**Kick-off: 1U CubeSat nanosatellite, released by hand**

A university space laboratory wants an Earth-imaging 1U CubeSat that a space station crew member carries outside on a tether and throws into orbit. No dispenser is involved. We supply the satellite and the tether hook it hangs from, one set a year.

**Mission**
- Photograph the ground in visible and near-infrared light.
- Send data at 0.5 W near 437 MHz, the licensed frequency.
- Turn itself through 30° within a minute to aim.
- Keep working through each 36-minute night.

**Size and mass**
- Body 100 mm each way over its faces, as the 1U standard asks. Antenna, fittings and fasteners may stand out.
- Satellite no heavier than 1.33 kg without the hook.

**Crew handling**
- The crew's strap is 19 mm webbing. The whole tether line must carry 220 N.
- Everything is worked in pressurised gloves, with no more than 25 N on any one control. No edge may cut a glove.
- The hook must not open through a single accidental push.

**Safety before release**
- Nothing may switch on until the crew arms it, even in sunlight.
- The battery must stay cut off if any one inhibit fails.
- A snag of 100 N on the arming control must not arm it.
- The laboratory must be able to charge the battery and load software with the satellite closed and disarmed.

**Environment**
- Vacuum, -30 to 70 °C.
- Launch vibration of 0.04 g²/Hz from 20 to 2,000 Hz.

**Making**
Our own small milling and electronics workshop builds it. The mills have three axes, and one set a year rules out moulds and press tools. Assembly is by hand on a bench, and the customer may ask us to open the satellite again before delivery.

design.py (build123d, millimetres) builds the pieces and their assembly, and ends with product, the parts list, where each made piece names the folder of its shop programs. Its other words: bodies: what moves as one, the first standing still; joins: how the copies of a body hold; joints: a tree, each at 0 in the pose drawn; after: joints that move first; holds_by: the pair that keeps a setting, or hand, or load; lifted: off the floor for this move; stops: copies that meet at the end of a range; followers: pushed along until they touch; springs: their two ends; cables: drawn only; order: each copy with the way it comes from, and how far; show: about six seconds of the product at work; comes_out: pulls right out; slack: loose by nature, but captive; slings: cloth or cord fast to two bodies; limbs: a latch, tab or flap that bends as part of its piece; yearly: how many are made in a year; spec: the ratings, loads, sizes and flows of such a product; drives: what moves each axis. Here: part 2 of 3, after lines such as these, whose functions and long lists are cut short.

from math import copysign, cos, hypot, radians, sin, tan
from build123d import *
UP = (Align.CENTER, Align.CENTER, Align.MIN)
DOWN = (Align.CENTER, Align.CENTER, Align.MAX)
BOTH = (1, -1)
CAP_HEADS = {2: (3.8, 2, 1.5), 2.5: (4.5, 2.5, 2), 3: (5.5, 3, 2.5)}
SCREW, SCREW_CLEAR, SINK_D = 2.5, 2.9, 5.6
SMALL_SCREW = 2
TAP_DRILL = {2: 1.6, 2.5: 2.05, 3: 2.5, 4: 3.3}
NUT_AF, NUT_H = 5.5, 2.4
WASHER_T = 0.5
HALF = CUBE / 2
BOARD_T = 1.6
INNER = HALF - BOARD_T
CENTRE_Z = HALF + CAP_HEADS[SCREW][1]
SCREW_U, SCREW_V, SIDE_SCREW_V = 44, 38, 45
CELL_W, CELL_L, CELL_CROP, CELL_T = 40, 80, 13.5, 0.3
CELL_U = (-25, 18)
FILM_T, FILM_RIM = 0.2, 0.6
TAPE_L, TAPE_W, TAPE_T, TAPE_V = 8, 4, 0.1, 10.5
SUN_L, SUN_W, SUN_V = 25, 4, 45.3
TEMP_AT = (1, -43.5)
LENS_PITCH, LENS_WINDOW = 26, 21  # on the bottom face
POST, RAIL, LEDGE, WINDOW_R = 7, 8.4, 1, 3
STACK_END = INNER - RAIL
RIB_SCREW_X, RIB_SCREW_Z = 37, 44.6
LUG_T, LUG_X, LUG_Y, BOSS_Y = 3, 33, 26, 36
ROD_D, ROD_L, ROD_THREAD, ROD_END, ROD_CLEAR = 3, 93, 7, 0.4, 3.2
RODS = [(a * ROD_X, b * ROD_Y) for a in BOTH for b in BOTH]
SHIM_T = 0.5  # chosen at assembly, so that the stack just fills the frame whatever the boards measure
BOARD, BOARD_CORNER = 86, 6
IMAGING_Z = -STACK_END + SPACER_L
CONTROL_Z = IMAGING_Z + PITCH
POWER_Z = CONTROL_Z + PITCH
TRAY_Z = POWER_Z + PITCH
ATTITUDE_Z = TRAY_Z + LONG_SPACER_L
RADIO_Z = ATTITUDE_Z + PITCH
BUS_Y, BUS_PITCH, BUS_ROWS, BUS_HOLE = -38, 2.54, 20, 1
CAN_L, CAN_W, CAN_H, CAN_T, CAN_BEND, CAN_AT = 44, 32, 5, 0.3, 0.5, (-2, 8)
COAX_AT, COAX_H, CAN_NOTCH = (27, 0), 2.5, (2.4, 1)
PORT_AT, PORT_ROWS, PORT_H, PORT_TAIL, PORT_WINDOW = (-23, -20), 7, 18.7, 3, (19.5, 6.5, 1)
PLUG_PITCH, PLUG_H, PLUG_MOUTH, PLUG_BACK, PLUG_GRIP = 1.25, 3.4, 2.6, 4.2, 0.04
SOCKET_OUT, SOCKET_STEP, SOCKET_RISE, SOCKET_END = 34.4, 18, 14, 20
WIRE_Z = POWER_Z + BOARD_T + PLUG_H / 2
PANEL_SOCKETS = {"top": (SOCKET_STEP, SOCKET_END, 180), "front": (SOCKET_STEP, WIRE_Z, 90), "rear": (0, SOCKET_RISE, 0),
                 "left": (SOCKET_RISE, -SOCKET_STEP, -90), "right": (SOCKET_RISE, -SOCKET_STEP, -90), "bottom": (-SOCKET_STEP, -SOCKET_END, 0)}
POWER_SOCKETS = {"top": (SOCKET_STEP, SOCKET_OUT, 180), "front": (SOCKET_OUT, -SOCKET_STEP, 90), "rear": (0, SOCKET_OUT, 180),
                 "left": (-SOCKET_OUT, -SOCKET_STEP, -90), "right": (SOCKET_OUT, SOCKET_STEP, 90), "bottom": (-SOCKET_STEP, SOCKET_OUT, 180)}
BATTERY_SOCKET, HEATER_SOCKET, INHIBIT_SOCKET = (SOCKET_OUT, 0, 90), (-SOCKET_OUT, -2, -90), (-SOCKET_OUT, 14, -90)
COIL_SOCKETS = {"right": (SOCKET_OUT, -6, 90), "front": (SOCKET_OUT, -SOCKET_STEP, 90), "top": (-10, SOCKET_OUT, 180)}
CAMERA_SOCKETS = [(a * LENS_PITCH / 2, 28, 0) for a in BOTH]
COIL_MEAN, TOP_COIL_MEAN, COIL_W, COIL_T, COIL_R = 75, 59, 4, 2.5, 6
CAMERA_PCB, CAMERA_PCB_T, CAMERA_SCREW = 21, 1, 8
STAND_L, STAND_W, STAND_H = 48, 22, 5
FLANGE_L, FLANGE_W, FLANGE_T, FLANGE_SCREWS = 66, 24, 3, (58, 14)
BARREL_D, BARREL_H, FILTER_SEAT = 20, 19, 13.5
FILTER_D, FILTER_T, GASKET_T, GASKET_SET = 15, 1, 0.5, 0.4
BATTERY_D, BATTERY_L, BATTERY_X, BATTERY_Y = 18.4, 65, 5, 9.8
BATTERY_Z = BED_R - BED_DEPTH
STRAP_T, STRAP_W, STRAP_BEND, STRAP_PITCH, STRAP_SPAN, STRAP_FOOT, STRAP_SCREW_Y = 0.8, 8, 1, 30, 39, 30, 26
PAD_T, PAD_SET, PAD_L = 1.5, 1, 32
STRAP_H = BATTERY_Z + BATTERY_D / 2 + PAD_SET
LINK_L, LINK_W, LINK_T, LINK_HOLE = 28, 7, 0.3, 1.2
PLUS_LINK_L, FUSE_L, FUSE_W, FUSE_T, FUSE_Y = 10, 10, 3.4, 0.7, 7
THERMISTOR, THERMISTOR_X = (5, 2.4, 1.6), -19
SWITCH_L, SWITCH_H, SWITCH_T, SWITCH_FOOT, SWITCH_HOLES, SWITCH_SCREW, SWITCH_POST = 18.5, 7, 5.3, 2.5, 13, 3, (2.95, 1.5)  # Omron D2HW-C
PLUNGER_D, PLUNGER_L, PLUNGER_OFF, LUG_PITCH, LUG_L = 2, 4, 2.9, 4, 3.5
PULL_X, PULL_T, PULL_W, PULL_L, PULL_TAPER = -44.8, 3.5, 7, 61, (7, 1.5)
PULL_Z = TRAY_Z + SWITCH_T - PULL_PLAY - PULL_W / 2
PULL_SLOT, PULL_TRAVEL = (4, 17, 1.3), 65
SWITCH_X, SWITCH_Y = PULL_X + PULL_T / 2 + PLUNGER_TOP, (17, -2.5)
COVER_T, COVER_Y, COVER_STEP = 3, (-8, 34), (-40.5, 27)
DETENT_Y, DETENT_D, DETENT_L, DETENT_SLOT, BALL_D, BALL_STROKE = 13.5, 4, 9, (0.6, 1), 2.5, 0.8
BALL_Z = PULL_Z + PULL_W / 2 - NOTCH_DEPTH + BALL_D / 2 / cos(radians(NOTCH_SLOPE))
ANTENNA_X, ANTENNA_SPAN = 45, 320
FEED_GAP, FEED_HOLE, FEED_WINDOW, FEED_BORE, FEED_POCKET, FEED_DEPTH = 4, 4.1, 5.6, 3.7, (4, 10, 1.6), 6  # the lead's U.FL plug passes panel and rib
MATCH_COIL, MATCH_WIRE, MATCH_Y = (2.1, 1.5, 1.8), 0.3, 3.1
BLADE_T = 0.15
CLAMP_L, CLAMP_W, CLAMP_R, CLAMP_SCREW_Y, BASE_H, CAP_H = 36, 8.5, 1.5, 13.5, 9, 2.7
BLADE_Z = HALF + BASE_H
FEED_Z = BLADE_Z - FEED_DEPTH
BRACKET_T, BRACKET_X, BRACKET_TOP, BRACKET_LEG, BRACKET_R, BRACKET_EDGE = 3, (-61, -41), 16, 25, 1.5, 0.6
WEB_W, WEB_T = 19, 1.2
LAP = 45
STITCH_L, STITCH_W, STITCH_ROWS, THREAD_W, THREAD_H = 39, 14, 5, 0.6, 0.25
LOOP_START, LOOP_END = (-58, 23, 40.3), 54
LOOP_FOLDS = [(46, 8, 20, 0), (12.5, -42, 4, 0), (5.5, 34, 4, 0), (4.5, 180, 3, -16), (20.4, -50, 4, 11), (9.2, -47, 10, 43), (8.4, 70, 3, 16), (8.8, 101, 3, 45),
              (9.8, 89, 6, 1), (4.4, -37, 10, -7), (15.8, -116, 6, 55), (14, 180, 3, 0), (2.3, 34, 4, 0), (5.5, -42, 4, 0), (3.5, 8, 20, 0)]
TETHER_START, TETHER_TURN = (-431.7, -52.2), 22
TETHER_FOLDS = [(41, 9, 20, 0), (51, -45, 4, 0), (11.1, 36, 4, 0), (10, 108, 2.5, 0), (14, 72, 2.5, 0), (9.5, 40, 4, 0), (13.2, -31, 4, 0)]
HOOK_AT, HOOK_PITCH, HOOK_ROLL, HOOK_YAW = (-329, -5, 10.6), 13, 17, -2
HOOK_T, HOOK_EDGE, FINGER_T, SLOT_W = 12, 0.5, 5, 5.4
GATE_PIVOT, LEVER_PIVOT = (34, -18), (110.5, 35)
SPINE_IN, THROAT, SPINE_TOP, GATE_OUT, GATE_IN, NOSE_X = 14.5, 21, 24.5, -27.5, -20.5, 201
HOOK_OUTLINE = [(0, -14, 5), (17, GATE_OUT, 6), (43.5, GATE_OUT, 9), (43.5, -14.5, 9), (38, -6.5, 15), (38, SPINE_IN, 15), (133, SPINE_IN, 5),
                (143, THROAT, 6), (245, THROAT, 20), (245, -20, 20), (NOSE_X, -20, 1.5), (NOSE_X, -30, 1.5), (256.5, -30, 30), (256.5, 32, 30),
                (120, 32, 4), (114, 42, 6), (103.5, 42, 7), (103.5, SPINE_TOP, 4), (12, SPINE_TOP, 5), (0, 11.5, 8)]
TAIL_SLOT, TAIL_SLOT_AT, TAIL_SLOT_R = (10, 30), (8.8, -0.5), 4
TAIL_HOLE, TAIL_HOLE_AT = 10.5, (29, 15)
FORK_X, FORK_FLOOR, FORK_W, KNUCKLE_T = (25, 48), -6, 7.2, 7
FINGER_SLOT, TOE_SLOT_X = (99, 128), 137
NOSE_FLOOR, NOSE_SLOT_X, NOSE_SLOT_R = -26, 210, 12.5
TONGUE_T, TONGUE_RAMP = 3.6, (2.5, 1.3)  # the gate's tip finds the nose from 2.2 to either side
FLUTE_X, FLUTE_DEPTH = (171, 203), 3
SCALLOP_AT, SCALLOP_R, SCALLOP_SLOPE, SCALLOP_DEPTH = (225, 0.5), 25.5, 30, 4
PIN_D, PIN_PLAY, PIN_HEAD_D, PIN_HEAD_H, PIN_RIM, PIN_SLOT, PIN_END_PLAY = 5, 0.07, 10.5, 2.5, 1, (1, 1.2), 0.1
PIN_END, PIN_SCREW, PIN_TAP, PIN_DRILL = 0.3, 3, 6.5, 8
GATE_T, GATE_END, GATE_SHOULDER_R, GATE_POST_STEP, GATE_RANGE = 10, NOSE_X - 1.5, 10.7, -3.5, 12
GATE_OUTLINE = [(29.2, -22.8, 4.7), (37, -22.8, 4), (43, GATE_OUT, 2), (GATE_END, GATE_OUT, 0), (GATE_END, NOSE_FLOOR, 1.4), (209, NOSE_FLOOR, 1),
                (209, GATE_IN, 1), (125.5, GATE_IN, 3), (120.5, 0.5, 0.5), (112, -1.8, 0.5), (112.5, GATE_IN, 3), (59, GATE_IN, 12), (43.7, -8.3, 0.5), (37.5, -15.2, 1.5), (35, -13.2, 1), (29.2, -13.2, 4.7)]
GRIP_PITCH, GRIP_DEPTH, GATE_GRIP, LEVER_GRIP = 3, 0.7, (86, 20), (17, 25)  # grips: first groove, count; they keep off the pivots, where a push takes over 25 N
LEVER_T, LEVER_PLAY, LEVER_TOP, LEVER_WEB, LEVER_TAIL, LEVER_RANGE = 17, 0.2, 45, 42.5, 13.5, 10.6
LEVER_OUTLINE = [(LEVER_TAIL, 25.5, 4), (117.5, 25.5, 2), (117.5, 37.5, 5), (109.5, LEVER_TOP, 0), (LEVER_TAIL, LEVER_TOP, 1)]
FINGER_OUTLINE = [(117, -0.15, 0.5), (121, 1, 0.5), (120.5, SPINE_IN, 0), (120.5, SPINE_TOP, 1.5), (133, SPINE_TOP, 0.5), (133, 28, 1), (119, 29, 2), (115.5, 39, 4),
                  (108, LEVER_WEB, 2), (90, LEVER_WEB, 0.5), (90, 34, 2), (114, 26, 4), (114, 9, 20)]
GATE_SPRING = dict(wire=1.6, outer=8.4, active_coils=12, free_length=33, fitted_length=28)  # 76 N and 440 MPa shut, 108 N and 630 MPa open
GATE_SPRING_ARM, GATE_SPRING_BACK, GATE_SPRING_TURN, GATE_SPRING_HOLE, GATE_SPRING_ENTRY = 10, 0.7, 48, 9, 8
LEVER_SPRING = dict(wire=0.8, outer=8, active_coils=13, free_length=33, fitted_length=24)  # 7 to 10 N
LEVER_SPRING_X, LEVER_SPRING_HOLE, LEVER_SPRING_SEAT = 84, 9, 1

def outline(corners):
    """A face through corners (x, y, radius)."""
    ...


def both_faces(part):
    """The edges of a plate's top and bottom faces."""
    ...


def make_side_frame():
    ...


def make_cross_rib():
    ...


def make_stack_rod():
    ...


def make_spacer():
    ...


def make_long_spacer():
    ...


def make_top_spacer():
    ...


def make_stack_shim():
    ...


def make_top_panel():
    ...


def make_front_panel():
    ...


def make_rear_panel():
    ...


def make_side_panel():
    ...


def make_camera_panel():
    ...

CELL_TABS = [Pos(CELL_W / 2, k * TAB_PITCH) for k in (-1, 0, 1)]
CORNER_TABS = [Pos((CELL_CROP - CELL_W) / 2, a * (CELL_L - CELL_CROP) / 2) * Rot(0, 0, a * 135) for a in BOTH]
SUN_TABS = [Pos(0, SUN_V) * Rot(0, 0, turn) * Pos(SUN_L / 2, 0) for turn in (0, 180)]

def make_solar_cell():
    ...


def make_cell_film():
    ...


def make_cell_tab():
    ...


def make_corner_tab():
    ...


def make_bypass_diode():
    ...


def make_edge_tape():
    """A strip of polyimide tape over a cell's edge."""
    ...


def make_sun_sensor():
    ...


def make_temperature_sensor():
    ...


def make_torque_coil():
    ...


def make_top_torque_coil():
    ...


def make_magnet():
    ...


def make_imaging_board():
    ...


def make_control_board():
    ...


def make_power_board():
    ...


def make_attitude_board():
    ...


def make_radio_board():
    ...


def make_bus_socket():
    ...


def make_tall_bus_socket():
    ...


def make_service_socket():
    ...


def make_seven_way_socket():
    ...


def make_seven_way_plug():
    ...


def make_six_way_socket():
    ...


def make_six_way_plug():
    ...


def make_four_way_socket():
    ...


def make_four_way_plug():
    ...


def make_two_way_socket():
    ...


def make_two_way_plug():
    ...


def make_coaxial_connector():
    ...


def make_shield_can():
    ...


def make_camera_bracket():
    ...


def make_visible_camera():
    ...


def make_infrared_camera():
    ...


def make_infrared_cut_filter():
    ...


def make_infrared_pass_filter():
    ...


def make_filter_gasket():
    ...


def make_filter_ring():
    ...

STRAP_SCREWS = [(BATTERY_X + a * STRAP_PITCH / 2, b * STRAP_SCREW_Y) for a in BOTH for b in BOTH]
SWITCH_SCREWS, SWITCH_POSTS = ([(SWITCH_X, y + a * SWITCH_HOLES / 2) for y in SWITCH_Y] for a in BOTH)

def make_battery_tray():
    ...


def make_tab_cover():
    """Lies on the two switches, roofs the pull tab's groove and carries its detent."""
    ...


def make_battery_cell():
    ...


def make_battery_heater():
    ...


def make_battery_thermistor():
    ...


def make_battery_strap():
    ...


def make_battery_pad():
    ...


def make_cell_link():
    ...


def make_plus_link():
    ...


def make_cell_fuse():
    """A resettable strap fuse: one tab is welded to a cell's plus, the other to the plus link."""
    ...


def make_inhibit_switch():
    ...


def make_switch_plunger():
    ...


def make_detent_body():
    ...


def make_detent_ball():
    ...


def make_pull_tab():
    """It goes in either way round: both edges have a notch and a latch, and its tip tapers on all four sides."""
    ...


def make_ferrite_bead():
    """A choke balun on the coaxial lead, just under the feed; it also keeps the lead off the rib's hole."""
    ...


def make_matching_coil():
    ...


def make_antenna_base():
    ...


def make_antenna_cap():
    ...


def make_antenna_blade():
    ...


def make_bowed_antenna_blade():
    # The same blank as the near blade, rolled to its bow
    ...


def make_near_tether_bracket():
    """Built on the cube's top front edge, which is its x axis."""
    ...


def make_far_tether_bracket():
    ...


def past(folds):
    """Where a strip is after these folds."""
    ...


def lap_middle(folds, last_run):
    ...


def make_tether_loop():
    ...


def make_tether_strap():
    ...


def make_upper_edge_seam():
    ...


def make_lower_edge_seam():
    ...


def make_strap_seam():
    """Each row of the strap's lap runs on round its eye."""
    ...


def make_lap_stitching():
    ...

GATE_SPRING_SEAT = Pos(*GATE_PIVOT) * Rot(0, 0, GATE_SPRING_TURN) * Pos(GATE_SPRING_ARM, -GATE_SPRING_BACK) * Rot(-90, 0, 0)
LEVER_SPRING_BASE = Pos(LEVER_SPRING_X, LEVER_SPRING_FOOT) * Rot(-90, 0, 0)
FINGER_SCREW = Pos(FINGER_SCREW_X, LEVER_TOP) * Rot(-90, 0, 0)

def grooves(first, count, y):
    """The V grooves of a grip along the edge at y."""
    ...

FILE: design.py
def make_hook_frame():
    with BuildPart() as hook:
        with BuildSketch():
            add(outline(HOOK_OUTLINE))
            with Locations(TAIL_SLOT_AT):
                RectangleRounded(*TAIL_SLOT, TAIL_SLOT_R, mode=Mode.SUBTRACT)
            with Locations(TAIL_HOLE_AT):
                Circle(TAIL_HOLE / 2, mode=Mode.SUBTRACT)
            with Locations(GATE_PIVOT, LEVER_PIVOT):
                Circle(PIN_D / 2, mode=Mode.SUBTRACT)
        extrude(amount=HOOK_T / 2, both=True)
        chamfer(both_faces(hook.part), HOOK_EDGE)
        # the gate's fork, the finger's slot and the rest for its toe
        for (x0, x1), y0, y1, width in ((FORK_X, GATE_OUT, FORK_FLOOR, FORK_W), (FINGER_SLOT, SPINE_IN, LEVER_TOP, SLOT_W), ((FINGER_SLOT[0], TOE_SLOT_X), SPINE_TOP, LEVER_TOP, SLOT_W)):
            with BuildSketch(Plane.XZ.offset(-y1)):
                with Locations(((x0 + x1) / 2, 0)):
                    SlotOverall(x1 - x0, width)
            extrude(amount=y1 - y0, mode=Mode.SUBTRACT)
        with BuildSketch():  # the gate's tip shuts into the nose
            with Locations((NOSE_SLOT_X - NOSE_SLOT_R, NOSE_FLOOR + NOSE_SLOT_R)):
                SlotCenterToCenter(2 * NOSE_SLOT_R, 2 * NOSE_SLOT_R)
            with Locations((sum(FLUTE_X) / 2, THROAT + FLUTE_DEPTH - NOSE_SLOT_R)):  # the flute inside the spine
                SlotCenterToCenter(FLUTE_X[1] - FLUTE_X[0], 2 * NOSE_SLOT_R)
        extrude(amount=SLOT_W / 2, both=True, mode=Mode.SUBTRACT)
        for over in (0, 180):  # the bow is scalloped on both faces where the webbing bears
            with Locations(Pos(*SCALLOP_AT) * Rot(over, 0, 0) * Pos(0, 0, HOOK_T / 2)):
                Cone(SCALLOP_R - SCALLOP_DEPTH / tan(radians(SCALLOP_SLOPE)), SCALLOP_R, SCALLOP_DEPTH, align=DOWN, mode=Mode.SUBTRACT)
        with Locations(GATE_SPRING_SEAT * Pos(0, 0, -GATE_SPRING_ENTRY)):  # the spring's bore runs out through the fork's cheeks
            Cylinder(GATE_SPRING_HOLE / 2, GATE_SPRING_ENTRY + GATE_SPRING["fitted_length"], align=UP, mode=Mode.SUBTRACT)
        with Locations(LEVER_SPRING_BASE):
            Cylinder(LEVER_SPRING_HOLE / 2, HOOK_T, align=UP, mode=Mode.SUBTRACT)
    return hook.part


def gate_cheeks():
    """Where the gate is thinned to a tongue: at its post's tip and its nose."""
    with BuildSketch(mode=Mode.PRIVATE) as thin:
        with Locations((LEVER_PIVOT[0], GATE_POST_STEP)):
            Rectangle(40, 10, align=(Align.CENTER, Align.MIN))
        with Locations((GATE_END, GATE_IN)):
            Rectangle(20, 20, align=(Align.MIN, Align.CENTER))
    return thin.sketch


def make_hook_gate():
    with BuildPart() as gate:
        with BuildSketch():
            add(outline(GATE_OUTLINE))
            add(grooves(*GATE_GRIP, GATE_OUT), mode=Mode.SUBTRACT)
            with Locations(GATE_PIVOT):
                Circle(PIN_D / 2, mode=Mode.SUBTRACT)
        extrude(amount=GATE_T / 2, both=True)
        with BuildSketch(Plane.XY.offset(KNUCKLE_T / 2), Plane.XY.offset(-GATE_T / 2)):
            with Locations(GATE_PIVOT):
                Circle(GATE_SHOULDER_R)
        extrude(amount=(GATE_T - KNUCKLE_T) / 2, mode=Mode.SUBTRACT)
        with BuildSketch(Plane.XY.offset(TONGUE_T / 2), Plane.XY.offset(-GATE_T / 2)):
            add(gate_cheeks())
        extrude(amount=(GATE_T - TONGUE_T) / 2, mode=Mode.SUBTRACT)
        run, fall = TONGUE_RAMP
        with BuildSketch(Plane.YZ.offset(GATE_END)):
            Polygon((GATE_OUT, TONGUE_T / 2 - fall), (NOSE_FLOOR, TONGUE_T / 2 - fall), (NOSE_FLOOR + run, TONGUE_T / 2), (GATE_OUT, TONGUE_T / 2), align=None)
            mirror(about=Plane.XZ)
        extrude(amount=NOSE_SLOT_X - GATE_END, mode=Mode.SUBTRACT)
    return gate.part


def make_lock_lever():
    with BuildPart() as lever:
        with BuildSketch():
            add(outline(LEVER_OUTLINE))
            add(grooves(*LEVER_GRIP, LEVER_TOP), mode=Mode.SUBTRACT)
            with Locations(LEVER_PIVOT):
                Circle(PIN_D / 2, mode=Mode.SUBTRACT)
        extrude(amount=LEVER_T / 2, both=True)
        with Locations((0, LEVER_WEB)):
            Box(NOSE_X, LEVER_TOP, HOOK_T + 2 * LEVER_PLAY, align=(Align.MIN, Align.MAX, Align.CENTER), mode=Mode.SUBTRACT)
        with Locations(LEVER_SPRING_BASE):
            Cylinder(LEVER_SPRING_HOLE / 2, LEVER_SPRING["fitted_length"], align=UP, mode=Mode.SUBTRACT)
        with Locations(FINGER_SCREW):
            CounterSinkHole(SCREW_CLEAR / 2, SINK_D / 2, counter_sink_angle=90)
    return lever.part


def make_lock_finger():
    with BuildPart() as finger:
        with BuildSketch():
            add(outline(FINGER_OUTLINE))
            with Locations(LEVER_PIVOT):
                Circle(PIN_D / 2, mode=Mode.SUBTRACT)
        extrude(amount=FINGER_T / 2, both=True)
        with Locations(FINGER_SCREW):
            Hole(SCREW / 2)
    return finger.part


def pivot_pin(grip):
    length, r = grip + PIN_END_PLAY, (PIN_D - PIN_PLAY) / 2
    with BuildPart() as pin:
        with BuildSketch(Plane.XZ):
            with BuildLine():
                Polyline((0, PIN_HEAD_H), (0, -length), (r - PIN_END, -length), (r, PIN_END - length), (r, 0), (PIN_HEAD_D / 2, 0), (PIN_HEAD_D / 2, PIN_RIM))
                TangentArc((0, PIN_HEAD_H), (PIN_HEAD_D / 2, PIN_RIM), tangent=(1, 0))
            make_face()
        revolve(axis=Axis.Z)
        with Locations((0, 0, PIN_HEAD_H)):
            Box(PIN_HEAD_D, *PIN_SLOT, align=DOWN, mode=Mode.SUBTRACT)
        with Locations((0, 0, -length)):
            Cylinder(PIN_SCREW / 2, PIN_TAP, align=UP, mode=Mode.SUBTRACT)
            Cylinder(TAP_DRILL[PIN_SCREW] / 2, PIN_DRILL, align=UP, mode=Mode.SUBTRACT)
    return pin.part


def make_gate_pin():
    return pivot_pin(HOOK_T)


def make_lever_pin():
    return pivot_pin(LEVER_T)


def coil_spring(sizes):
    with BuildPart() as spring:
        Cylinder(sizes["outer"] / 2, sizes["fitted_length"], align=UP)
        Hole(sizes["outer"] / 2 - sizes["wire"])
    return spring.part


def make_gate_spring():
    return coil_spring(GATE_SPRING)


def make_lever_spring():
    return coil_spring(LEVER_SPRING)


# Standard fasteners


def hexagon_socket(key, top, depth):
    with BuildSketch(Plane.XY.offset(top - depth), mode=Mode.PRIVATE) as hexagon:
        RegularPolygon(key / 2, 6, major_radius=False)
    return Solid.extrude(hexagon.sketch.face(), (0, 0, depth))


def cap_screw(d, length):
    head_d, head_h, key = CAP_HEADS[d]
    with BuildPart() as screw:
        Cylinder(head_d / 2, head_h, align=UP)
        chamfer(screw.edges().sort_by(Axis.Z)[-1], 0.2)
        Cylinder(d / 2, length, align=DOWN)
        add(hexagon_socket(key, head_h, 0.55 * head_h), mode=Mode.SUBTRACT)
    return screw.part


def sunk_screw(length):
    with BuildPart() as screw:
        Cone(SCREW / 2, SINK_D / 2, (SINK_D - SCREW) / 2, align=DOWN)
        Cylinder(SCREW / 2, length, align=DOWN)
        add(hexagon_socket(1.5, 0, 1.1), mode=Mode.SUBTRACT)
    return screw.part


def make_panel_screw():
    return cap_screw(SCREW, 8)


def make_bracket_screw():
    return cap_screw(SCREW, 10)


def make_short_screw():
    return cap_screw(SCREW, 5)


def make_camera_screw():
    return cap_screw(SMALL_SCREW, 4)


def make_switch_screw():
    return cap_screw(SWITCH_SCREW, 12)


def make_frame_screw():
    return sunk_screw(12)


def make_antenna_screw():
    return sunk_screw(20)


def make_finger_screw():
    return sunk_screw(8)


def make_pin_screw():
    with BuildPart() as screw:
        with BuildSketch(Plane.XZ):
            with BuildLine():
                Polyline((1.15, 1.65), (0, 1.65), (0, -6), (PIN_SCREW / 2, -6), (PIN_SCREW / 2, 0), (2.85, 0), (2.85, 0.25))
                RadiusArc((2.85, 0.25), (1.15, 1.65), -3.5)
            make_face()
        revolve(axis=Axis.Z)
        add(hexagon_socket(1.9, 1.65, 1), mode=Mode.SUBTRACT)
    return screw.part


def make_pin_washer():
    with BuildPart() as washer:
        Cylinder(3.5, WASHER_T, align=UP)
        Hole(ROD_CLEAR / 2)
    return washer.part


def make_rod_nut():
    with BuildPart() as nut:
        with BuildSketch():
            RegularPolygon(NUT_AF / 2, 6, major_radius=False)
            Circle(ROD_D / 2, mode=Mode.SUBTRACT)
        extrude(amount=NUT_H)
    return nut.part


# Places

SAT = Pos(0, 0, CENTRE_Z)
FLIP = Rot(0, 180, 0)
OUTSIDE = Pos(0, 0, BOARD_T)
FACES = {name: SAT * Plane(Vector(normal) * INNER, u, normal).location for name, u, normal in (
    ("top", (1, 0, 0), (0, 0, 1)), ("front", (1, 0, 0), (0, -1, 0)), ("rear", (-1, 0, 0), (0, 1, 0)),
    ("left", (0, 0, 1), (-1, 0, 0)), ("right", (0, 0, 1), (1, 0, 0)), ("bottom", (1, 0, 0), (0, 0, -1)))}
CELLS = [face * OUTSIDE * Pos(u, 0) for name, face in FACES.items() if name != "bottom" for u in CELL_U]
RIBS = [SAT * Rot(over, 0, turn) for over in (180, 0) for turn in (0, 180)]
CAMERAS = [SAT * Pos(a * LENS_PITCH / 2, 0, IMAGING_Z + STAND_H) for a in BOTH]
FILTER_SEATS = [at * Pos(0, 0, -STAND_H - FILTER_SEAT) for at in CAMERAS]
TRAY = SAT * Pos(0, 0, TRAY_Z)
PLUS_END, MINUS_END = (TRAY * Plane((BATTERY_X + a * BATTERY_L / 2, 0, BATTERY_Z), (0, 1, 0), (a, 0, 0)).location for a in BOTH)
THERMISTORS = [TRAY * Pos(THERMISTOR_X, a * BATTERY_Y, BATTERY_Z + BATTERY_D / 2) for a in BOTH]
TAB = SAT * Plane((PULL_X, HALF, PULL_Z), (0, 1, 0), (1, 0, 0)).location
SWITCHES = [TRAY * Pos(SWITCH_X, y) * Rot(0, 0, 90) for y in SWITCH_Y]
BLADES = [SAT * Pos(ANTENNA_X, a * FEED_GAP / 2, BLADE_Z) * Rot(0, 0, a * 90) for a in (-1, 1)]
HOOK = Pos(*HOOK_AT) * Rot(0, 0, HOOK_YAW) * Rot(0, -HOOK_PITCH, 0) * Rot(HOOK_ROLL, 0, 0)
PIVOTS = [(HOOK * Pos(*GATE_PIVOT, HOOK_T / 2), HOOK_T), (HOOK * Pos(*LEVER_PIVOT, LEVER_T / 2), LEVER_T)]
PIN_ENDS = [head * Pos(0, 0, -grip - PIN_END_PLAY) * FLIP for head, grip in PIVOTS]
COAX = SAT * Pos(*COAX_AT, RADIO_Z + BOARD_T) * Rot(0, 0, -90)
LOOP = SAT * Plane(LOOP_START, (0, -1, 0), (-1, 0, 0)).location
TETHER = Pos(*TETHER_START, WEB_T / 2) * Rot(0, 0, TETHER_TURN)
LAPS = [LOOP * lap_middle(LOOP_FOLDS, LOOP_END), TETHER * lap_middle(TETHER_FOLDS, LAP) * FLIP]


def on_board(z, x, y, turn):
    return SAT * Pos(x, y, z + BOARD_T) * Rot(0, 0, turn)


def behind(name):
    x, y, turn = PANEL_SOCKETS[name]
    return FACES[name] * Pos(x, y) * Rot(0, 0, turn) * FLIP


def screws_of(name, on_bracket):
    """Where a face's screws stand: those that hold a tether bracket, or the others."""
    v = SIDE_SCREW_V if name in ("left", "right") else SCREW_V
    heads = [FACES[name] * OUTSIDE * Pos(a * SCREW_U, b * v) for a in BOTH for b in BOTH]
    return [head for head in heads if on_bracket == (name in ("top", "front", "rear") and head.position.X < 0 and head.position.Z > CENTRE_Z)]


PANEL_SCREWS = [(name, head) for name in FACES for head in screws_of(name, False)]
BRACKET_SCREWS = [head * Pos(0, 0, BRACKET_T) for name in FACES for head in screws_of(name, True)]
SEVEN_WAY = on_board(POWER_Z, *HEATER_SOCKET)  # the heater's lead alone has seven ways, so that it and a panel's lead can't change places
SIX_WAYS = [*[behind(name) for name in FACES], *[on_board(POWER_Z, *at) for at in POWER_SOCKETS.values()]]
FOUR_WAYS = [*[on_board(POWER_Z, *at) for at in (BATTERY_SOCKET, INHIBIT_SOCKET)], *[on_board(IMAGING_Z, *at) for at in CAMERA_SOCKETS],
             *[place * Pos(0, 2, CAMERA_PCB_T) * Rot(0, 0, 180) for place in CAMERAS]]
TWO_WAYS = [on_board(ATTITUDE_Z, *at) for at in COIL_SOCKETS.values()]
BOARD_LEVELS = (IMAGING_Z, CONTROL_Z, POWER_Z, ATTITUDE_Z, RADIO_Z)
SPACER_LEVELS = (-STACK_END, *[z + BOARD_T for z in (IMAGING_Z, CONTROL_Z, ATTITUDE_Z)])


def placed(piece, places):
    return [place * piece for place in places]


if __name__ == "__main__":
    assembly = Compound(children=[
        *placed(make_side_frame(), [FACES[name] * Pos(0, 0, -POST) for name in ("front", "rear")]),  # Side frame
        *placed(make_cross_rib(), RIBS),  # Cross rib
        *placed(make_frame_screw(), [FACES[name] * Pos(a * RIB_SCREW_X, b * RIB_SCREW_Z) for name in ("front", "rear") for a in BOTH for b in BOTH]),  # Frame screw
        RIBS[0] * Pos(ANTENNA_X, 0, STACK_END + 2) * make_magnet(),  # Magnet-1
        *placed(make_stack_rod(), [SAT * Pos(*rod) for rod in RODS]),  # Stack rod
        *placed(make_rod_nut(), [SAT * Pos(*rod) * Rot(over, 0, 0) * Pos(0, 0, STACK_END + LUG_T) for over in (180, 0) for rod in RODS]),  # Rod nut
        *placed(make_spacer(), [SAT * Pos(*rod, z) for z in SPACER_LEVELS for rod in RODS]),  # Spacer
        *placed(make_long_spacer(), [TRAY * Pos(*rod) for rod in RODS]),  # Long spacer
        *placed(make_top_spacer(), [on_board(RADIO_Z, *rod, 0) for rod in RODS]),  # Top spacer
        *placed(make_stack_shim(), [SAT * Pos(*rod, STACK_END - SHIM_T) for rod in RODS]),  # Stack shim
        SAT * Pos(0, 0, IMAGING_Z) * make_imaging_board(),  # Imaging board-1
        SAT * Pos(0, 0, CONTROL_Z) * make_control_board(),  # Control board-1
        SAT * Pos(0, 0, POWER_Z) * make_power_board(),  # Power board-1
        SAT * Pos(0, 0, ATTITUDE_Z) * make_attitude_board(),  # Attitude board-1
        SAT * Pos(0, 0, RADIO_Z) * make_radio_board(),  # Radio board-1
        *placed(make_bus_socket(), [on_board(z, 0, BUS_Y, 0) for z in BOARD_LEVELS if z != POWER_Z]),  # Bus socket
        on_board(POWER_Z, 0, BUS_Y, 0) * make_tall_bus_socket(),  # Tall bus socket-1
        SAT * Pos(*PORT_AT, IMAGING_Z) * FLIP * make_service_socket(),  # Service socket-1
        on_board(RADIO_Z, *CAN_AT, 0) * make_shield_can(),  # Shield can-1
        COAX * make_coaxial_connector(),  # Coaxial connector-1
        SEVEN_WAY * make_seven_way_socket(),  # Seven way socket-1
        SEVEN_WAY * make_seven_way_plug(),  # Seven way plug-1
        *placed(make_six_way_socket(), SIX_WAYS),  # Six way socket
        *placed(make_six_way_plug(), SIX_WAYS),  # Six way plug
        *placed(make_four_way_socket(), FOUR_WAYS),  # Four way socket
        *placed(make_four_way_plug(), FOUR_WAYS),  # Four way plug
        *placed(make_two_way_socket(), TWO_WAYS),  # Two way socket
        *placed(make_two_way_plug(), TWO_WAYS),  # Two way plug
        SAT * Pos(0, 0, IMAGING_Z) * make_camera_bracket(),  # Camera bracket-1
        CAMERAS[0] * make_visible_camera(),  # Visible camera-1
        CAMERAS[1] * make_infrared_camera(),  # Infrared camera-1
        FILTER_SEATS[0] * Pos(0, 0, -GASKET_SET) * make_infrared_cut_filter(),  # Infrared cut filter-1
        FILTER_SEATS[1] * Pos(0, 0, -GASKET_SET) * make_infrared_pass_filter(),  # Infrared pass filter-1
        *placed(make_filter_gasket(), [at * Pos(0, 0, -GASKET_SET / 2 - k * (FILTER_T + GASKET_SET)) for k in (0, 1) for at in FILTER_SEATS]),  # Filter gasket
        *placed(make_filter_ring(), [at * Pos(0, 0, -FILTER_T - 2 * GASKET_SET) for at in FILTER_SEATS]),  # Filter ring
        *placed(make_camera_screw(), [at * Pos(a * CAMERA_SCREW, a * CAMERA_SCREW, CAMERA_PCB_T) for at in CAMERAS for a in BOTH]),  # Camera screw
        *placed(make_short_screw(), [on_board(IMAGING_Z, a * FLANGE_SCREWS[0] / 2, b * FLANGE_SCREWS[1] / 2, 0) for a in BOTH for b in BOTH]),  # Short screw
        TRAY * make_battery_tray(),  # Battery tray-1
        TRAY * Pos(BATTERY_X, 0) * make_battery_heater(),  # Battery heater-1
        *placed(make_battery_thermistor(), THERMISTORS),  # Battery thermistor
        *placed(make_battery_cell(), [TRAY * Pos(BATTERY_X - BATTERY_L / 2, a * BATTERY_Y, BATTERY_Z) * Rot(0, 90, 0) for a in BOTH]),  # Battery cell
        MINUS_END * make_cell_link(),  # Cell link-1
        *placed(make_cell_fuse(), [PLUS_END * Pos(a * FUSE_Y, 0) for a in BOTH]),  # Cell fuse
        PLUS_END * Pos(0, 0, FUSE_T) * make_plus_link(),  # Plus link-1
        *placed(make_battery_pad(), [TRAY * Pos(BATTERY_X + a * STRAP_PITCH / 2, 0, STRAP_H - PAD_T) for a in BOTH]),  # Battery pad
        *placed(make_battery_strap(), [TRAY * Pos(BATTERY_X + a * STRAP_PITCH / 2, 0) for a in BOTH]),  # Battery strap
        *placed(make_short_screw(), [TRAY * Pos(*at, STRAP_T) for at in STRAP_SCREWS]),  # Short screw
        *placed(make_inhibit_switch(), SWITCHES),  # Inhibit switch
        *placed(make_switch_plunger(), SWITCHES),  # Switch plunger
        *placed(make_switch_screw(), [TRAY * Pos(*at, SWITCH_T + COVER_T) for at in SWITCH_SCREWS]),  # Switch screw
        TRAY * Pos(0, 0, SWITCH_T) * make_tab_cover(),  # Tab cover-1
        TRAY * Pos(PULL_X, DETENT_Y, SWITCH_T) * make_detent_body(),  # Detent body-1
        SAT * Pos(PULL_X, DETENT_Y, BALL_Z) * make_detent_ball(),  # Detent ball-1
        TAB * make_pull_tab(),  # Pull tab-1
        FACES["top"] * make_top_panel(),  # Top panel-1
        FACES["front"] * make_front_panel(),  # Front panel-1
        FACES["rear"] * make_rear_panel(),  # Rear panel-1
        *placed(make_side_panel(), [FACES["left"], FACES["right"]]),  # Side panel
        FACES["bottom"] * make_camera_panel(),  # Camera panel-1
        *placed(make_panel_screw(), [head for _, head in PANEL_SCREWS]),  # Panel screw
        *placed(make_bracket_screw(), BRACKET_SCREWS),  # Bracket screw
        *placed(make_cell_film(), CELLS),  # Cell film
        *placed(make_solar_cell(), [cell * Pos(0, 0, FILM_T) for cell in CELLS]),  # Solar cell
        *placed(make_cell_tab(), [cell * tab for cell in CELLS for tab in CELL_TABS]),  # Cell tab
        *placed(make_corner_tab(), [cell * CORNER_TABS[0] for cell in CELLS]),  # Corner tab
        *placed(make_bypass_diode(), [cell * CORNER_TABS[1] for cell in CELLS]),  # Bypass diode
        *placed(make_edge_tape(), [cell * Pos(-CELL_W / 2, TAPE_V) * Rot(0, 0, 180) for cell in CELLS]),  # Edge tape
        *placed(make_sun_sensor(), [face * OUTSIDE * Pos(0, SUN_V) for face in FACES.values()]),  # Sun sensor
        *placed(make_cell_tab(), [face * OUTSIDE * tab for face in FACES.values() for tab in SUN_TABS]),  # Cell tab
        *placed(make_temperature_sensor(), [face * OUTSIDE * Pos(*TEMP_AT) for face in FACES.values()]),  # Temperature sensor
        *placed(make_torque_coil(), [FACES["right"], FACES["front"]]),  # Torque coil
        FACES["top"] * make_top_torque_coil(),  # Top torque coil-1
        SAT * Pos(ANTENNA_X, 0, HALF) * make_antenna_base(),  # Antenna base-1
        SAT * Pos(ANTENNA_X, 0, FEED_Z) * make_ferrite_bead(),  # Ferrite bead-1
        *placed(make_matching_coil(), [SAT * Pos(ANTENNA_X, a * MATCH_Y, FEED_Z) for a in BOTH]),  # Matching coil
        BLADES[0] * make_antenna_blade(),  # Antenna blade-1
        BLADES[1] * make_bowed_antenna_blade(),  # Bowed antenna blade-1
        SAT * Pos(ANTENNA_X, 0, BLADE_Z + BLADE_T) * make_antenna_cap(),  # Antenna cap-1
        *placed(make_antenna_screw(), [SAT * Pos(ANTENNA_X, a * CLAMP_SCREW_Y, BLADE_Z + BLADE_T + CAP_H) for a in BOTH]),  # Antenna screw
        SAT * Pos(0, -HALF, HALF) * make_near_tether_bracket(),  # Near tether bracket-1
        SAT * Pos(0, HALF, HALF) * make_far_tether_bracket(),  # Far tether bracket-1
        LOOP * make_tether_loop(),  # Tether loop-1
        LOOP * past(LOOP_FOLDS[:1]) * make_upper_edge_seam(),  # Upper edge seam-1
        LOOP * past(LOOP_FOLDS[:1]) * make_lower_edge_seam(),  # Lower edge seam-1
        HOOK * make_hook_frame(),  # Hook frame-1
        HOOK * make_hook_gate(),  # Hook gate-1
        HOOK * make_lock_lever(),  # Lock lever-1
        HOOK * make_lock_finger(),  # Lock finger-1
        HOOK * FINGER_SCREW * make_finger_screw(),  # Finger screw-1
        PIVOTS[0][0] * Rot(0, 0, -50) * make_gate_pin(),  # Gate pin-1
        PIVOTS[1][0] * Rot(0, 0, -50) * make_lever_pin(),  # Lever pin-1
        *placed(make_pin_washer(), PIN_ENDS),  # Pin washer
        *placed(make_pin_screw(), [end * Pos(0, 0, WASHER_T) for end in PIN_ENDS]),  # Pin screw
        HOOK * GATE_SPRING_SEAT * make_gate_spring(),  # Gate spring-1
        HOOK * LEVER_SPRING_BASE * make_lever_spring(),  # Lever spring-1
        TETHER * make_tether_strap(),  # Tether strap-1
        *placed(make_strap_seam(), [TETHER * past(TETHER_FOLDS[:2]) * Pos(0, STITCH_W * (k / (STITCH_ROWS - 1) - 0.5)) for k in range(STITCH_ROWS)]),  # Strap seam
        *placed(make_lap_stitching(), [lap * Pos(0, 0, WEB_T / 2) for lap in LAPS]),  # Lap stitching
    ])


def made(folder, material, finish, **more):
    return {"folder": folder, "material": material, "finish": finish, **more}


def bought(name, finish, material, grams, **more):
    return {"bought": name, "finish": finish, "material": material, "grams": grams, **more}


def standard(name):
    return {"bought": name, "finish": "stainless steel", "material": "stainless steel 304"}


def each(piece, *numbers):
    return [f"{piece}-{n}" for n in numbers]


def put(copies, way, travel):
    return {"put": [copies] if isinstance(copies, str) else copies, "from": list(way), "travel": travel}


def threaded(copy):
    return {"put": [copy], "in_place": "threaded"}


def group(name, *steps):
    return {"group": name, "steps": [{"put": [steps[0]]}, *steps[1:]]}


def point(place, x=0, y=0, z=0):
    return [round(v, 3) for v in (place * Pos(x, y, z)).position]


def way(place, x, y, z):
    return [round(v, 4) for v in (place * Pos(x, y, z)).position - place.position]


X, Y, Z, NX, NY, NZ = (1, 0, 0), (0, 1, 0), (0, 0, 1), (-1, 0, 0), (0, -1, 0), (0, 0, -1)
AL, HOOK_AL, GREEN, SATIN, ORANGE, YELLOW = "aluminium 6061-T6", "aluminium 7075-T6", "#1c9a4c plastic", "#f1f1f4 anodised aluminium", "#cf861c plastic", "#e3b71e paint"
LAMINATE = "phenolic laminate"
PANEL_OF = {"top": "Top panel-1", "front": "Front panel-1", "rear": "Rear panel-1", "left": "Side panel-1", "right": "Side panel-2", "bottom": "Camera panel-1"}
COIL_OF = {"right": "Torque coil-1", "front": "Torque coil-2", "top": "Top torque coil-1"}

BOARDS = ["Imaging board-1", "Control board-1", "Power board-1", "Attitude board-1", "Radio board-1"]
BUS = ["Bus socket-1", "Bus socket-2", "Tall bus socket-1", "Bus socket-3", "Bus socket-4"]
CAMERA_COPIES = ["Visible camera-1", "Infrared camera-1"]
BLADE_COPIES = ["Antenna blade-1", "Bowed antenna blade-1"]
LOOP_SEAMS, STRAP_SEAMS = ["Upper edge seam-1", "Lower edge seam-1"], each("Strap seam", *range(1, STITCH_ROWS + 1))
FILTERS = ["Infrared cut filter-1", "Infrared pass filter-1"]
SOLAR_CELL = "triple-junction solar cell 40 x 80 with cover glass, 2.4 V 0.5 A"
SWITCH = "long-stroke microswitch Omron D2HW-C, 2 A 12 V DC"
DETENT = "ball spring plunger GN 615 M4, stainless, 8.5 to 14 N"

pieces = {
    "Side frame": made("side_frame", AL, "anodised aluminium"),
    "Cross rib": made("cross_rib", AL, "anodised aluminium"),
    "Stack rod": made("stack_rod", "stainless steel 316", "stainless steel"),
    "Spacer": made("spacer", AL, "aluminium"),
    "Long spacer": made("long_spacer", AL, "aluminium"),
    "Top spacer": made("top_spacer", AL, "aluminium"),
    "Top panel": made("top_panel", "FR4", GREEN),
    "Front panel": made("front_panel", "FR4", GREEN),
    "Rear panel": made("rear_panel", "FR4", GREEN),
    "Side panel": made("side_panel", "FR4", GREEN),
    "Camera panel": made("camera_panel", "FR4", GREEN),
    "Cell film": made("cell_film", "silicone", "#dfe8e2 plastic"),  # silicone adhesive, cut as a film
    "Imaging board": made("imaging_board", "FR4", GREEN),
    "Control board": made("control_board", "FR4", GREEN),
    "Power board": made("power_board", "FR4", GREEN),
    "Attitude board": made("attitude_board", "FR4", GREEN),
    "Radio board": made("radio_board", "FR4", GREEN),
    "Shield can": made("shield_can", "nickel silver", "nickel silver"),
    "Camera bracket": made("camera_bracket", AL, "black anodised aluminium"),
    "Filter ring": made("filter_ring", AL, "black anodised aluminium"),
    "Filter gasket": made("filter_gasket", "silicone", "black rubber"),
    "Battery tray": made("battery_tray", AL, "aluminium"),
    "Battery strap": made("battery_strap", "aluminium 5052-H32", "aluminium"),
    "Battery pad": made("battery_pad", "foam", "#b5482f plastic"),  # silicone sponge
    "Cell link": made("cell_link", "nickel silver", "nickel silver"),
    "Plus link": made("plus_link", "nickel silver", "nickel silver"),
    "Tab cover": made("tab_cover", AL, "aluminium"),
    "Pull tab": made("pull_tab", "acetal (POM)", "#c0281e plastic"),
    "Antenna base": made("antenna_base", LAMINATE, "#e9eeea plastic"),
    "Antenna cap": made("antenna_cap", LAMINATE, "#f4f4f4 plastic"),
    "Antenna blade": made("antenna_blade", "spring steel", YELLOW, flexible=True),  # polyimide tape covers both blades' edges outside the clamp
    "Bowed antenna blade": made("bowed_antenna_blade", "spring steel", YELLOW, flexible=True),
    "Near tether bracket": made("near_tether_bracket", AL, "anodised aluminium"),
    "Far tether bracket": made("far_tether_bracket", AL, "anodised aluminium"),
    "Tether loop": made("tether_loop", "fabric", ORANGE),  # loop and strap are aramid webbing
    "Tether strap": made("tether_strap", "fabric", "#b3821e plastic"),
    "Hook frame": made("hook_frame", HOOK_AL, SATIN),
    "Hook gate": made("hook_gate", HOOK_AL, SATIN),
    "Lock lever": made("lock_lever", HOOK_AL, SATIN),
    "Lock finger": made("lock_finger", HOOK_AL, SATIN),
    "Gate pin": made("gate_pin", "stainless steel 303", "stainless steel"),
    "Lever pin": made("lever_pin", "stainless steel 303", "stainless steel"),
    "Gate spring": made("gate_spring", "stainless steel 304", "stainless steel"),
    "Lever spring": made("lever_spring", "stainless steel 304", "stainless steel"),
    "Solar cell": bought(SOLAR_CELL, "#14170d plastic", "glass", 3.6),
    "Cell tab": bought("silver-plated interconnector tab, soldered", "#f2f4f2 plastic", "silver", 0.05),
    "Corner tab": bought("silver-plated back-contact tab, soldered", "#f2f4f2 plastic", "silver", 0.1),
    "Bypass diode": bought("solar cell bypass diode 1 A with its tabs", "#f2f4f2 plastic", "silicon", 0.1),
    "Edge tape": bought("polyimide adhesive tape, 8 wide", "#c9962e plastic", "polyimide", 0.01),
    **{name: bought("aramid sewing thread, tex 70", "#8f6414 plastic", "fabric", 0.05) for name in ("Lap stitching", "Upper edge seam", "Lower edge seam", "Strap seam")},
    "Sun sensor": bought("solderable silicon photodiode 25 x 4", "#2b3f86 plastic", "silicon", 0.12),
    "Temperature sensor": bought("temperature sensor MCP9700, SOT-23", "black plastic", "epoxy", 0.01),
    # The maker buys the wire, and winds and pots the coils on a mandrel by hand
    "Torque coil": bought("enamelled copper wire 0.18, 250 turns, potted: 3.3 V 50 ohm", "copper", "copper", 18),
    "Top torque coil": bought("enamelled copper wire 0.18, 250 turns, potted: 3.3 V 44 ohm", "copper", "copper", 16),
    "Magnet": {"bought": "MAGNET 4x2"},
    "Ferrite bead": bought("nickel-zinc ferrite bead 3.5 x 1.3 x 12.7", "#2c2c2e plastic", "ferrite", 0.5),
    "Matching coil": bought("square air-core RF inductor 8.1 nH, 4 A, Coilcraft 0908SQ", "copper", "copper", 0.02),
    "Stack shim": bought("shim ring DIN 988 3 x 6 x 0.5, stainless", "stainless steel", "stainless steel 304", 0.08),
    "Bus socket": bought("stack-through socket 2 x 20, 2.54 mm, 8.5 high, 3 A", "black plastic", "PBT-GF30", 4.5),
    "Tall bus socket": bought("elevated stack-through socket 2 x 20, 2.54 mm, 27.5 high, 3 A", "black plastic", "PBT-GF30", 12),
    "Service socket": bought("elevated socket 2 x 7, 2.54 mm, 18.7 high, keyed, 3 A", "black plastic", "PBT-GF30", 2.5),
    "Seven way socket": bought("PicoBlade header 53261-0771, 1 A", "#e8dfc4 plastic", "PA6", 0.23),
    "Seven way plug": bought("PicoBlade plug 51021-0700, 1 A", "#f4f1e6 plastic", "PA6", 0.17),
    "Six way socket": bought("PicoBlade header 53261-0671, 1 A", "#e8dfc4 plastic", "PA6", 0.2),
    "Six way plug": bought("PicoBlade plug 51021-0600, 1 A", "#f4f1e6 plastic", "PA6", 0.15),
    "Four way socket": bought("PicoBlade header 53261-0471, 1 A", "#e8dfc4 plastic", "PA6", 0.15),
    "Four way plug": bought("PicoBlade plug 51021-0400, 1 A", "#f4f1e6 plastic", "PA6", 0.1),
    "Two way socket": bought("PicoBlade header 53261-0271, 1 A", "#e8dfc4 plastic", "PA6", 0.1),
    "Two way plug": bought("PicoBlade plug 51021-0200, 1 A", "#f4f1e6 plastic", "PA6", 0.06),
    "Coaxial connector": bought("U.FL coaxial socket with plug, 50 ohm", "gold", "brass", 0.1),
    "Visible camera": bought("serial JPEG camera module 640 x 480 with M12 lens, 3.3 V 0.2 W", "black plastic", "ABS", 7),
    "Infrared camera": bought("serial JPEG near-infrared camera module 640 x 480 with M12 lens, 3.3 V 0.2 W", "black plastic", "ABS", 7),
    "Infrared cut filter": bought("infrared-cut glass filter 15 x 1", "clear", "glass", 0.45),
    "Infrared pass filter": bought("infrared-pass glass filter 15 x 1", "#3a0d12 plastic", "glass", 0.45),
    "Battery cell": bought("lithium-ion cell 18650, 3.7 V 2.6 Ah, in polyimide wrap", "#d08a1a plastic", "steel", 46),
    "Battery heater": bought("polyimide foil heater 3.7 V 1 W with thermal cut-out", "#a85a14 plastic", "polyimide", 1),
    "Battery thermistor": bought("NTC thermistor 10k", "black plastic", "epoxy", 0.05),
    "Cell fuse": bought("resettable PTC strap fuse for lithium cells, 1.9 A 6 V", "nickel silver", "nickel silver", 0.1),
    "Inhibit switch": bought(SWITCH, "black plastic", "PBT-GF30", 1),
    "Switch plunger": bought(SWITCH, "#c0281e plastic", "acetal (POM)", 0.02),
    "Detent body": bought(DETENT, "stainless steel", "stainless steel 303", 0.5, threads=[{"male": True, "d": DETENT_D, "pitch": 0.7, "from": [0, 0, 0], "to": [0, 0, DETENT_L]}]),
    "Detent ball": bought(DETENT, "stainless steel", "stainless steel 420", 0.06),
    "Panel screw": standard("ISO4762 M2.5x8"),
    "Bracket screw": standard("ISO4762 M2.5x10"),
    "Short screw": standard("ISO4762 M2.5x5"),
    "Camera screw": standard("ISO4762 M2x4"),
    "Switch screw": standard("ISO4762 M3x12"),
    "Frame screw": standard("ISO10642 M2.5x12"),
    "Antenna screw": standard("ISO10642 M2.5x20"),
    "Finger screw": standard("ISO10642 M2.5x8"),
    "Pin screw": standard("ISO7380 M3x6"),
    "Pin washer": standard("ISO7089 M3"),
    "Rod nut": standard("ISO4032 M3"),
}


def face_copies(k, name):
    """What is bonded or soldered to the k-th panel: films, cells, sensors, tabs and tapes."""
    cells = [] if name == "bottom" else [2 * k + 1, 2 * k + 2]
    tabs = [f"Cell tab-{3 * n - j}" for n in cells for j in range(3)] + each("Corner tab", *cells) + each("Bypass diode", *cells)
    tabs += each("Cell tab", 3 * len(CELLS) + 2 * k + 1, 3 * len(CELLS) + 2 * k + 2)
    return each("Cell film", *cells), each("Solar cell", *cells), [f"Sun sensor-{k + 1}", f"Temperature sensor-{k + 1}"], tabs, each("Edge tape", *cells)


SOCKETS_OF = {"Power board-1": each("Six way socket", *range(7, 13)) + ["Seven way socket-1"] + each("Four way socket", 1, 2), "Imaging board-1": each("Four way socket", 3, 4),
              "Visible camera-1": ["Four way socket-5"], "Infrared camera-1": ["Four way socket-6"], "Attitude board-1": each("Two way socket", 1, 2, 3),
              **{PANEL_OF[name]: [f"Six way socket-{k + 1}"] for k, name in enumerate(FACES)}}
SOCKET_PLACES = {f"{kind} way socket-{k + 1}": place for kind, places in (("Seven", [SEVEN_WAY]), ("Six", SIX_WAYS), ("Four", FOUR_WAYS), ("Two", TWO_WAYS)) for k, place in enumerate(places)}

joins = [
    *[[socket, board, "solder"] for board, sockets in SOCKETS_OF.items() for socket in sockets],
    *[[socket.replace("socket", "plug"), socket, "press"] for socket in SOCKET_PLACES],  # a friction lock and a bead of adhesive
    *[[socket, board, "solder"] for socket, board in zip(BUS, BOARDS)],
    ["Shield can-1", "Radio board-1", "solder"], ["Coaxial connector-1", "Radio board-1", "solder"], ["Service socket-1", "Imaging board-1", "solder"],
    *[[COIL_OF[name], PANEL_OF[name], "glue"] for name in COIL_OF],
    ["Magnet-1", "Cross rib-1", "glue"],
    *[[copy, "Antenna base-1", "glue"] for copy in ("Ferrite bead-1", *each("Matching coil", 1, 2), *BLADE_COPIES)],
    ["Battery heater-1", "Battery tray-1", "glue"], *[[f"Battery thermistor-{n}", f"Battery cell-{n}", "glue"] for n in (1, 2)],
    *[[cell, "Battery heater-1", "glue"] for cell in each("Battery cell", 1, 2)],
    *[[*pair, "weld"] for n in (1, 2) for pair in (("Cell link-1", f"Battery cell-{n}"), (f"Cell fuse-{n}", f"Battery cell-{n}"), ("Plus link-1", f"Cell fuse-{n}"))],
    *[[seam, "Tether loop-1", "sew"] for seam in ("Lap stitching-1", *LOOP_SEAMS)], *[[seam, "Tether strap-1", "sew"] for seam in ("Lap stitching-2", *STRAP_SEAMS)],
    *[[pad, strap, "glue"] for pad, strap in zip(each("Battery pad", 1, 2), each("Battery strap", 1, 2))],
]
for k, name in enumerate(FACES):
    films, cells, sensors, tabs, tapes = face_copies(k, name)
    joins += [[film, PANEL_OF[name], "glue"] for film in films + tapes] + [[cell, film, "glue"] for cell, film in zip(cells, films)]
    joins += [[copy, PANEL_OF[name], "solder"] for copy in sensors + tabs]  # the tabs come welded to their cells


def plugged(board):
    """Solders a board's sockets on and pushes their plugs in."""
    # A plug is crimped on its lead, and is pushed in only when both its boards are there
    sockets = SOCKETS_OF[board]
    return [put(sockets, way(SOCKET_PLACES[sockets[0]], 0, 0, 1), 6), *[put(s.replace("socket", "plug"), way(SOCKET_PLACES[s], 0, -1, 0), 5) for s in sockets]]


def panel_group(k, name):
    out, back = way(FACES[name], 0, 0, 1), way(FACES[name], 0, 0, -1)
    coil = [put(COIL_OF[name], back, 6)] if name in COIL_OF else []
    return group(f"{name} panel", PANEL_OF[name], *plugged(PANEL_OF[name]), *[put(copies, out, 5) for copies in face_copies(k, name) if copies], *coil)


def panel_on(name):
    out = way(FACES[name], 0, 0, 1)
    return [put(f"@{name} panel", out, 20), put([f"Panel screw-{n}" for n, (face, _) in enumerate(PANEL_SCREWS, 1) if face == name], out, 12)]


def spacers_on(level, travel):
    return put(each("Spacer", *range(4 * level + 1, 4 * level + 5)), Z, travel)


ACROSS, THROUGH = way(HOOK, 0, 1, 0), way(HOOK, 0, 0, 1)
order = [
    *[group(camera[:-2], camera, *plugged(camera)) for camera in CAMERA_COPIES],
    group("camera unit", "Camera bracket-1", put(each("Filter gasket", 1, 2), NZ, 10), put(FILTERS, NZ, 10), put(each("Filter gasket", 3, 4), NZ, 10),
          put(each("Filter ring", 1, 2), NZ, 8), put("@Visible camera", Z, 20), put("@Infrared camera", Z, 20), put(each("Camera screw", 1, 2, 3, 4), Z, 8)),
    group("imaging", "Imaging board-1", put(BUS[0], Z, 10), put("Service socket-1", NZ, 6), *plugged("Imaging board-1"), put("@camera unit", NZ, 15), put(each("Short screw", 1, 2, 3, 4), Z, 8)),
    group("control", "Control board-1", put(BUS[1], Z, 10)),
    group("power", "Power board-1", put(BUS[2], Z, 10), *plugged("Power board-1")),
    group("attitude", "Attitude board-1", put(BUS[3], Z, 10), *plugged("Attitude board-1")),
    group("radio", "Radio board-1", put([BUS[4], "Shield can-1", "Coaxial connector-1"], Z, 10)),
    group("battery", "Battery tray-1", put("Battery heater-1", Z, 6), put(each("Battery cell", 1, 2), Z, 20), put(each("Battery thermistor", 1, 2), Z, 4),
          put("Cell link-1", Z, 16), put(each("Cell fuse", 1, 2), X, 3), put("Plus link-1", X, 3), put(each("Battery pad", 1, 2), Z, 3), put(each("Battery strap", 1, 2), Z, 20),
          put(each("Short screw", 5, 6, 7, 8), Z, 22), put(["Inhibit switch-1", "Switch plunger-1"], Z, 8), put(["Inhibit switch-2", "Switch plunger-2"], Z, 8),
          put("Tab cover-1", Z, 8), put(each("Switch screw", 1, 2), Z, 14)),
    *[panel_group(k, name) for k, name in enumerate(FACES)],
    {"put": each("Cross rib", 1, 2)}, put("Magnet-1", NZ, 10), put(each("Stack rod", 1, 2, 3, 4), Z, 100), put(each("Rod nut", 1, 2, 3, 4), NZ, 8),
    spacers_on(0, 95), put("@imaging", Z, 100), spacers_on(1, 85), put("@control", Z, 85), spacers_on(2, 75), put("@power", Z, 75),
    put("@battery", Z, 65), put(each("Long spacer", 1, 2, 3, 4), Z, 55), put("@attitude", Z, 45), spacers_on(3, 35), put("@radio", Z, 35),
    put(each("Top spacer", 1, 2, 3, 4), Z, 25), put(each("Stack shim", 1, 2, 3, 4), Z, 12), put(each("Cross rib", 3, 4), Z, 12), put(each("Rod nut", 5, 6, 7, 8), Z, 8),
    put("Side frame-1", NY, 10), put(each("Frame screw", 1, 2, 3, 4), NY, 15), put("Side frame-2", Y, 10), put(each("Frame screw", 5, 6, 7, 8), Y, 15),
    *[step for name in ("bottom", "front", "rear") for step in panel_on(name)],
    # The detent is set against the tab, with a 1.8 mm driver through the rib's spare antenna hole
    put("Pull tab-1", Y, PULL_TRAVEL), {"put": ["Detent body-1", "Detent ball-1"], "path": [[0, 0, 4], [-15, 0, 0]]}, *panel_on("left"),
    # Bead, coils and blades are bonded to the base and soldered to their lead on the bench. Its plug is threaded through top panel and rib, and pressed on from above while that panel lies aside.
    group("antenna", "Antenna base-1", put("Ferrite bead-1", NZ, 6), put(each("Matching coil", 1, 2), Z, 8), put(BLADE_COPIES, Z, 5)),
    *panel_on("top"), put("@antenna", Z, 15), put("Antenna cap-1", Z, 5), put(each("Antenna screw", 1, 2), Z, 24),
    *panel_on("right"),  # last, once the tab is in: the battery's plug lies behind it
    put("Near tether bracket-1", NY, 25), put("Far tether bracket-1", Y, 25), *[put(f"Bracket screw-{n}", way(head, 0, 0, 1), 14) for n, head in enumerate(BRACKET_SCREWS, 1)],
    group("lever", "Lock lever-1", put("Lock finger-1", way(HOOK, 0, -1, 0), 20), put("Finger screw-1", ACROSS, 10)),
    group("hook", "Hook frame-1", put("Gate spring-1", way(HOOK * GATE_SPRING_SEAT, 0, 0, -1), 38),
          {"put": ["Hook gate-1"], "turn": {"at": point(HOOK, *GATE_PIVOT), "axis": THROUGH, "angle": 6}, "path": [way(HOOK, 16, 0, 0), way(HOOK, 0, 0, 20)]},
          put("Gate pin-1", THROUGH, 15), put("Lever spring-1", ACROSS, 10), put("@lever", ACROSS, 45), put("Lever pin-1", THROUGH, 20),
          put(each("Pin washer", 1, 2), way(HOOK, 0, 0, -1), 4), put(each("Pin screw", 1, 2), way(HOOK, 0, 0, -1), 10), *map(threaded, ("Tether strap-1", *STRAP_SEAMS, "Lap stitching-2"))),
    put("@hook", NX, 40),
    *map(threaded, ("Tether loop-1", *LOOP_SEAMS, "Lap stitching-1")),  # it is sewn on the bench, through the loose brackets, and the hook is clipped to it through its gate
]


def lead(d, finish, *points):
    return {"d": d, "finish": finish, "through": [["satellite", at, list(direction)] for at, direction in points]}


def via(x, y, z, direction):
    return point(SAT, x, y, z), direction


def out_of(socket):
    return point(socket, 0, -PLUG_BACK, PLUG_H / 2), way(socket, 0, -1, 0)


def into(socket):
    return point(socket, 0, -PLUG_BACK, PLUG_H / 2), way(socket, 0, 1, 0)


def over_edge(socket):
    """Where a lead bends down, clear of its board's edge."""
    return point(socket, 0, SOCKET_OUT - BOARD / 2 - 0.7, 1), way(socket, 0, -1, -0.7)


def panel_lead(name, *between):
    return lead(1.8, "white plastic", out_of(on_board(POWER_Z, *POWER_SOCKETS[name])), *between, into(behind(name)))


def looped_lead(name):
    """A panel's lead that hangs in a loop, long enough to lay the panel open and unplug it."""
    socket = on_board(POWER_Z, *POWER_SOCKETS[name])
    return panel_lead(name, over_edge(socket), *[(point(socket, x, SOCKET_OUT - LOOP_WAY, z), way(socket, *along)) for x, z, along in SERVICE_LOOP])


def lug(switch, k, direction):
    return point(SWITCHES[switch], k * LUG_PITCH, 1 - SWITCH_FOOT - LUG_L, SWITCH_T / 2 - 0.9), direction


def up_to_lug(switch, k, *between):
    """From the inhibit plug, back past its socket and up beside the tray's shelf."""
    return out_of(FOUR_WAYS[1]), via(-43, 10.3, WIRE_Z, NY), via(-38, 6.6, WIRE_Z, X), *between, lug(switch, k, Z)


def down_to_heater_plug(*start):
    return *start, via(-33, -10, WIRE_Z + 0.5, NX), via(-39, -10, WIRE_Z, NX), via(-43.5, -6, WIRE_Z, Y), into(SEVEN_WAY)


WAY, LOOP_WAY = 44.8, 45.5  # leads run at these distances from the middle, between the boards' edges and the panels
SERVICE_LOOP = [(0, -5.5, NZ), (0, -17, NZ), (6.5, -23.5, X), (13, -17, Z), (13, -3, Z), (6.5, 6.5, (-1, 0, 0.7))]
COMMON, MAKE, BREAK = 1, 0, -1  # a switch's lugs
LANYARD = [((0, 0, -0.8), NX), ((-4.5, 0, -7), NZ), ((2, -1, -16), (1, 0, -1)), ((16, -6, -42), (1, 0, -1)), ((34, -10, -50), X), ((42, -10, -38), Z), ((18, -2, -8), (-1, 0, 0.6)), ((0, 0, -0.8), NX)]
COIL_IN, COIL_FACE = (COIL_MEAN - COIL_W) / 2, INNER - COIL_T
COIL_Z, CELL_Z, COAX_Z = ATTITUDE_Z + BOARD_T + PLUG_H / 2, TRAY_Z + BATTERY_Z, RADIO_Z + BOARD_T + COAX_H
MATCH_TOP = FEED_Z + MATCH_COIL[2]
PLUS_X, MINUS_X = BATTERY_X + BATTERY_L / 2 + FUSE_T + LINK_T, BATTERY_X - BATTERY_L / 2 - LINK_T
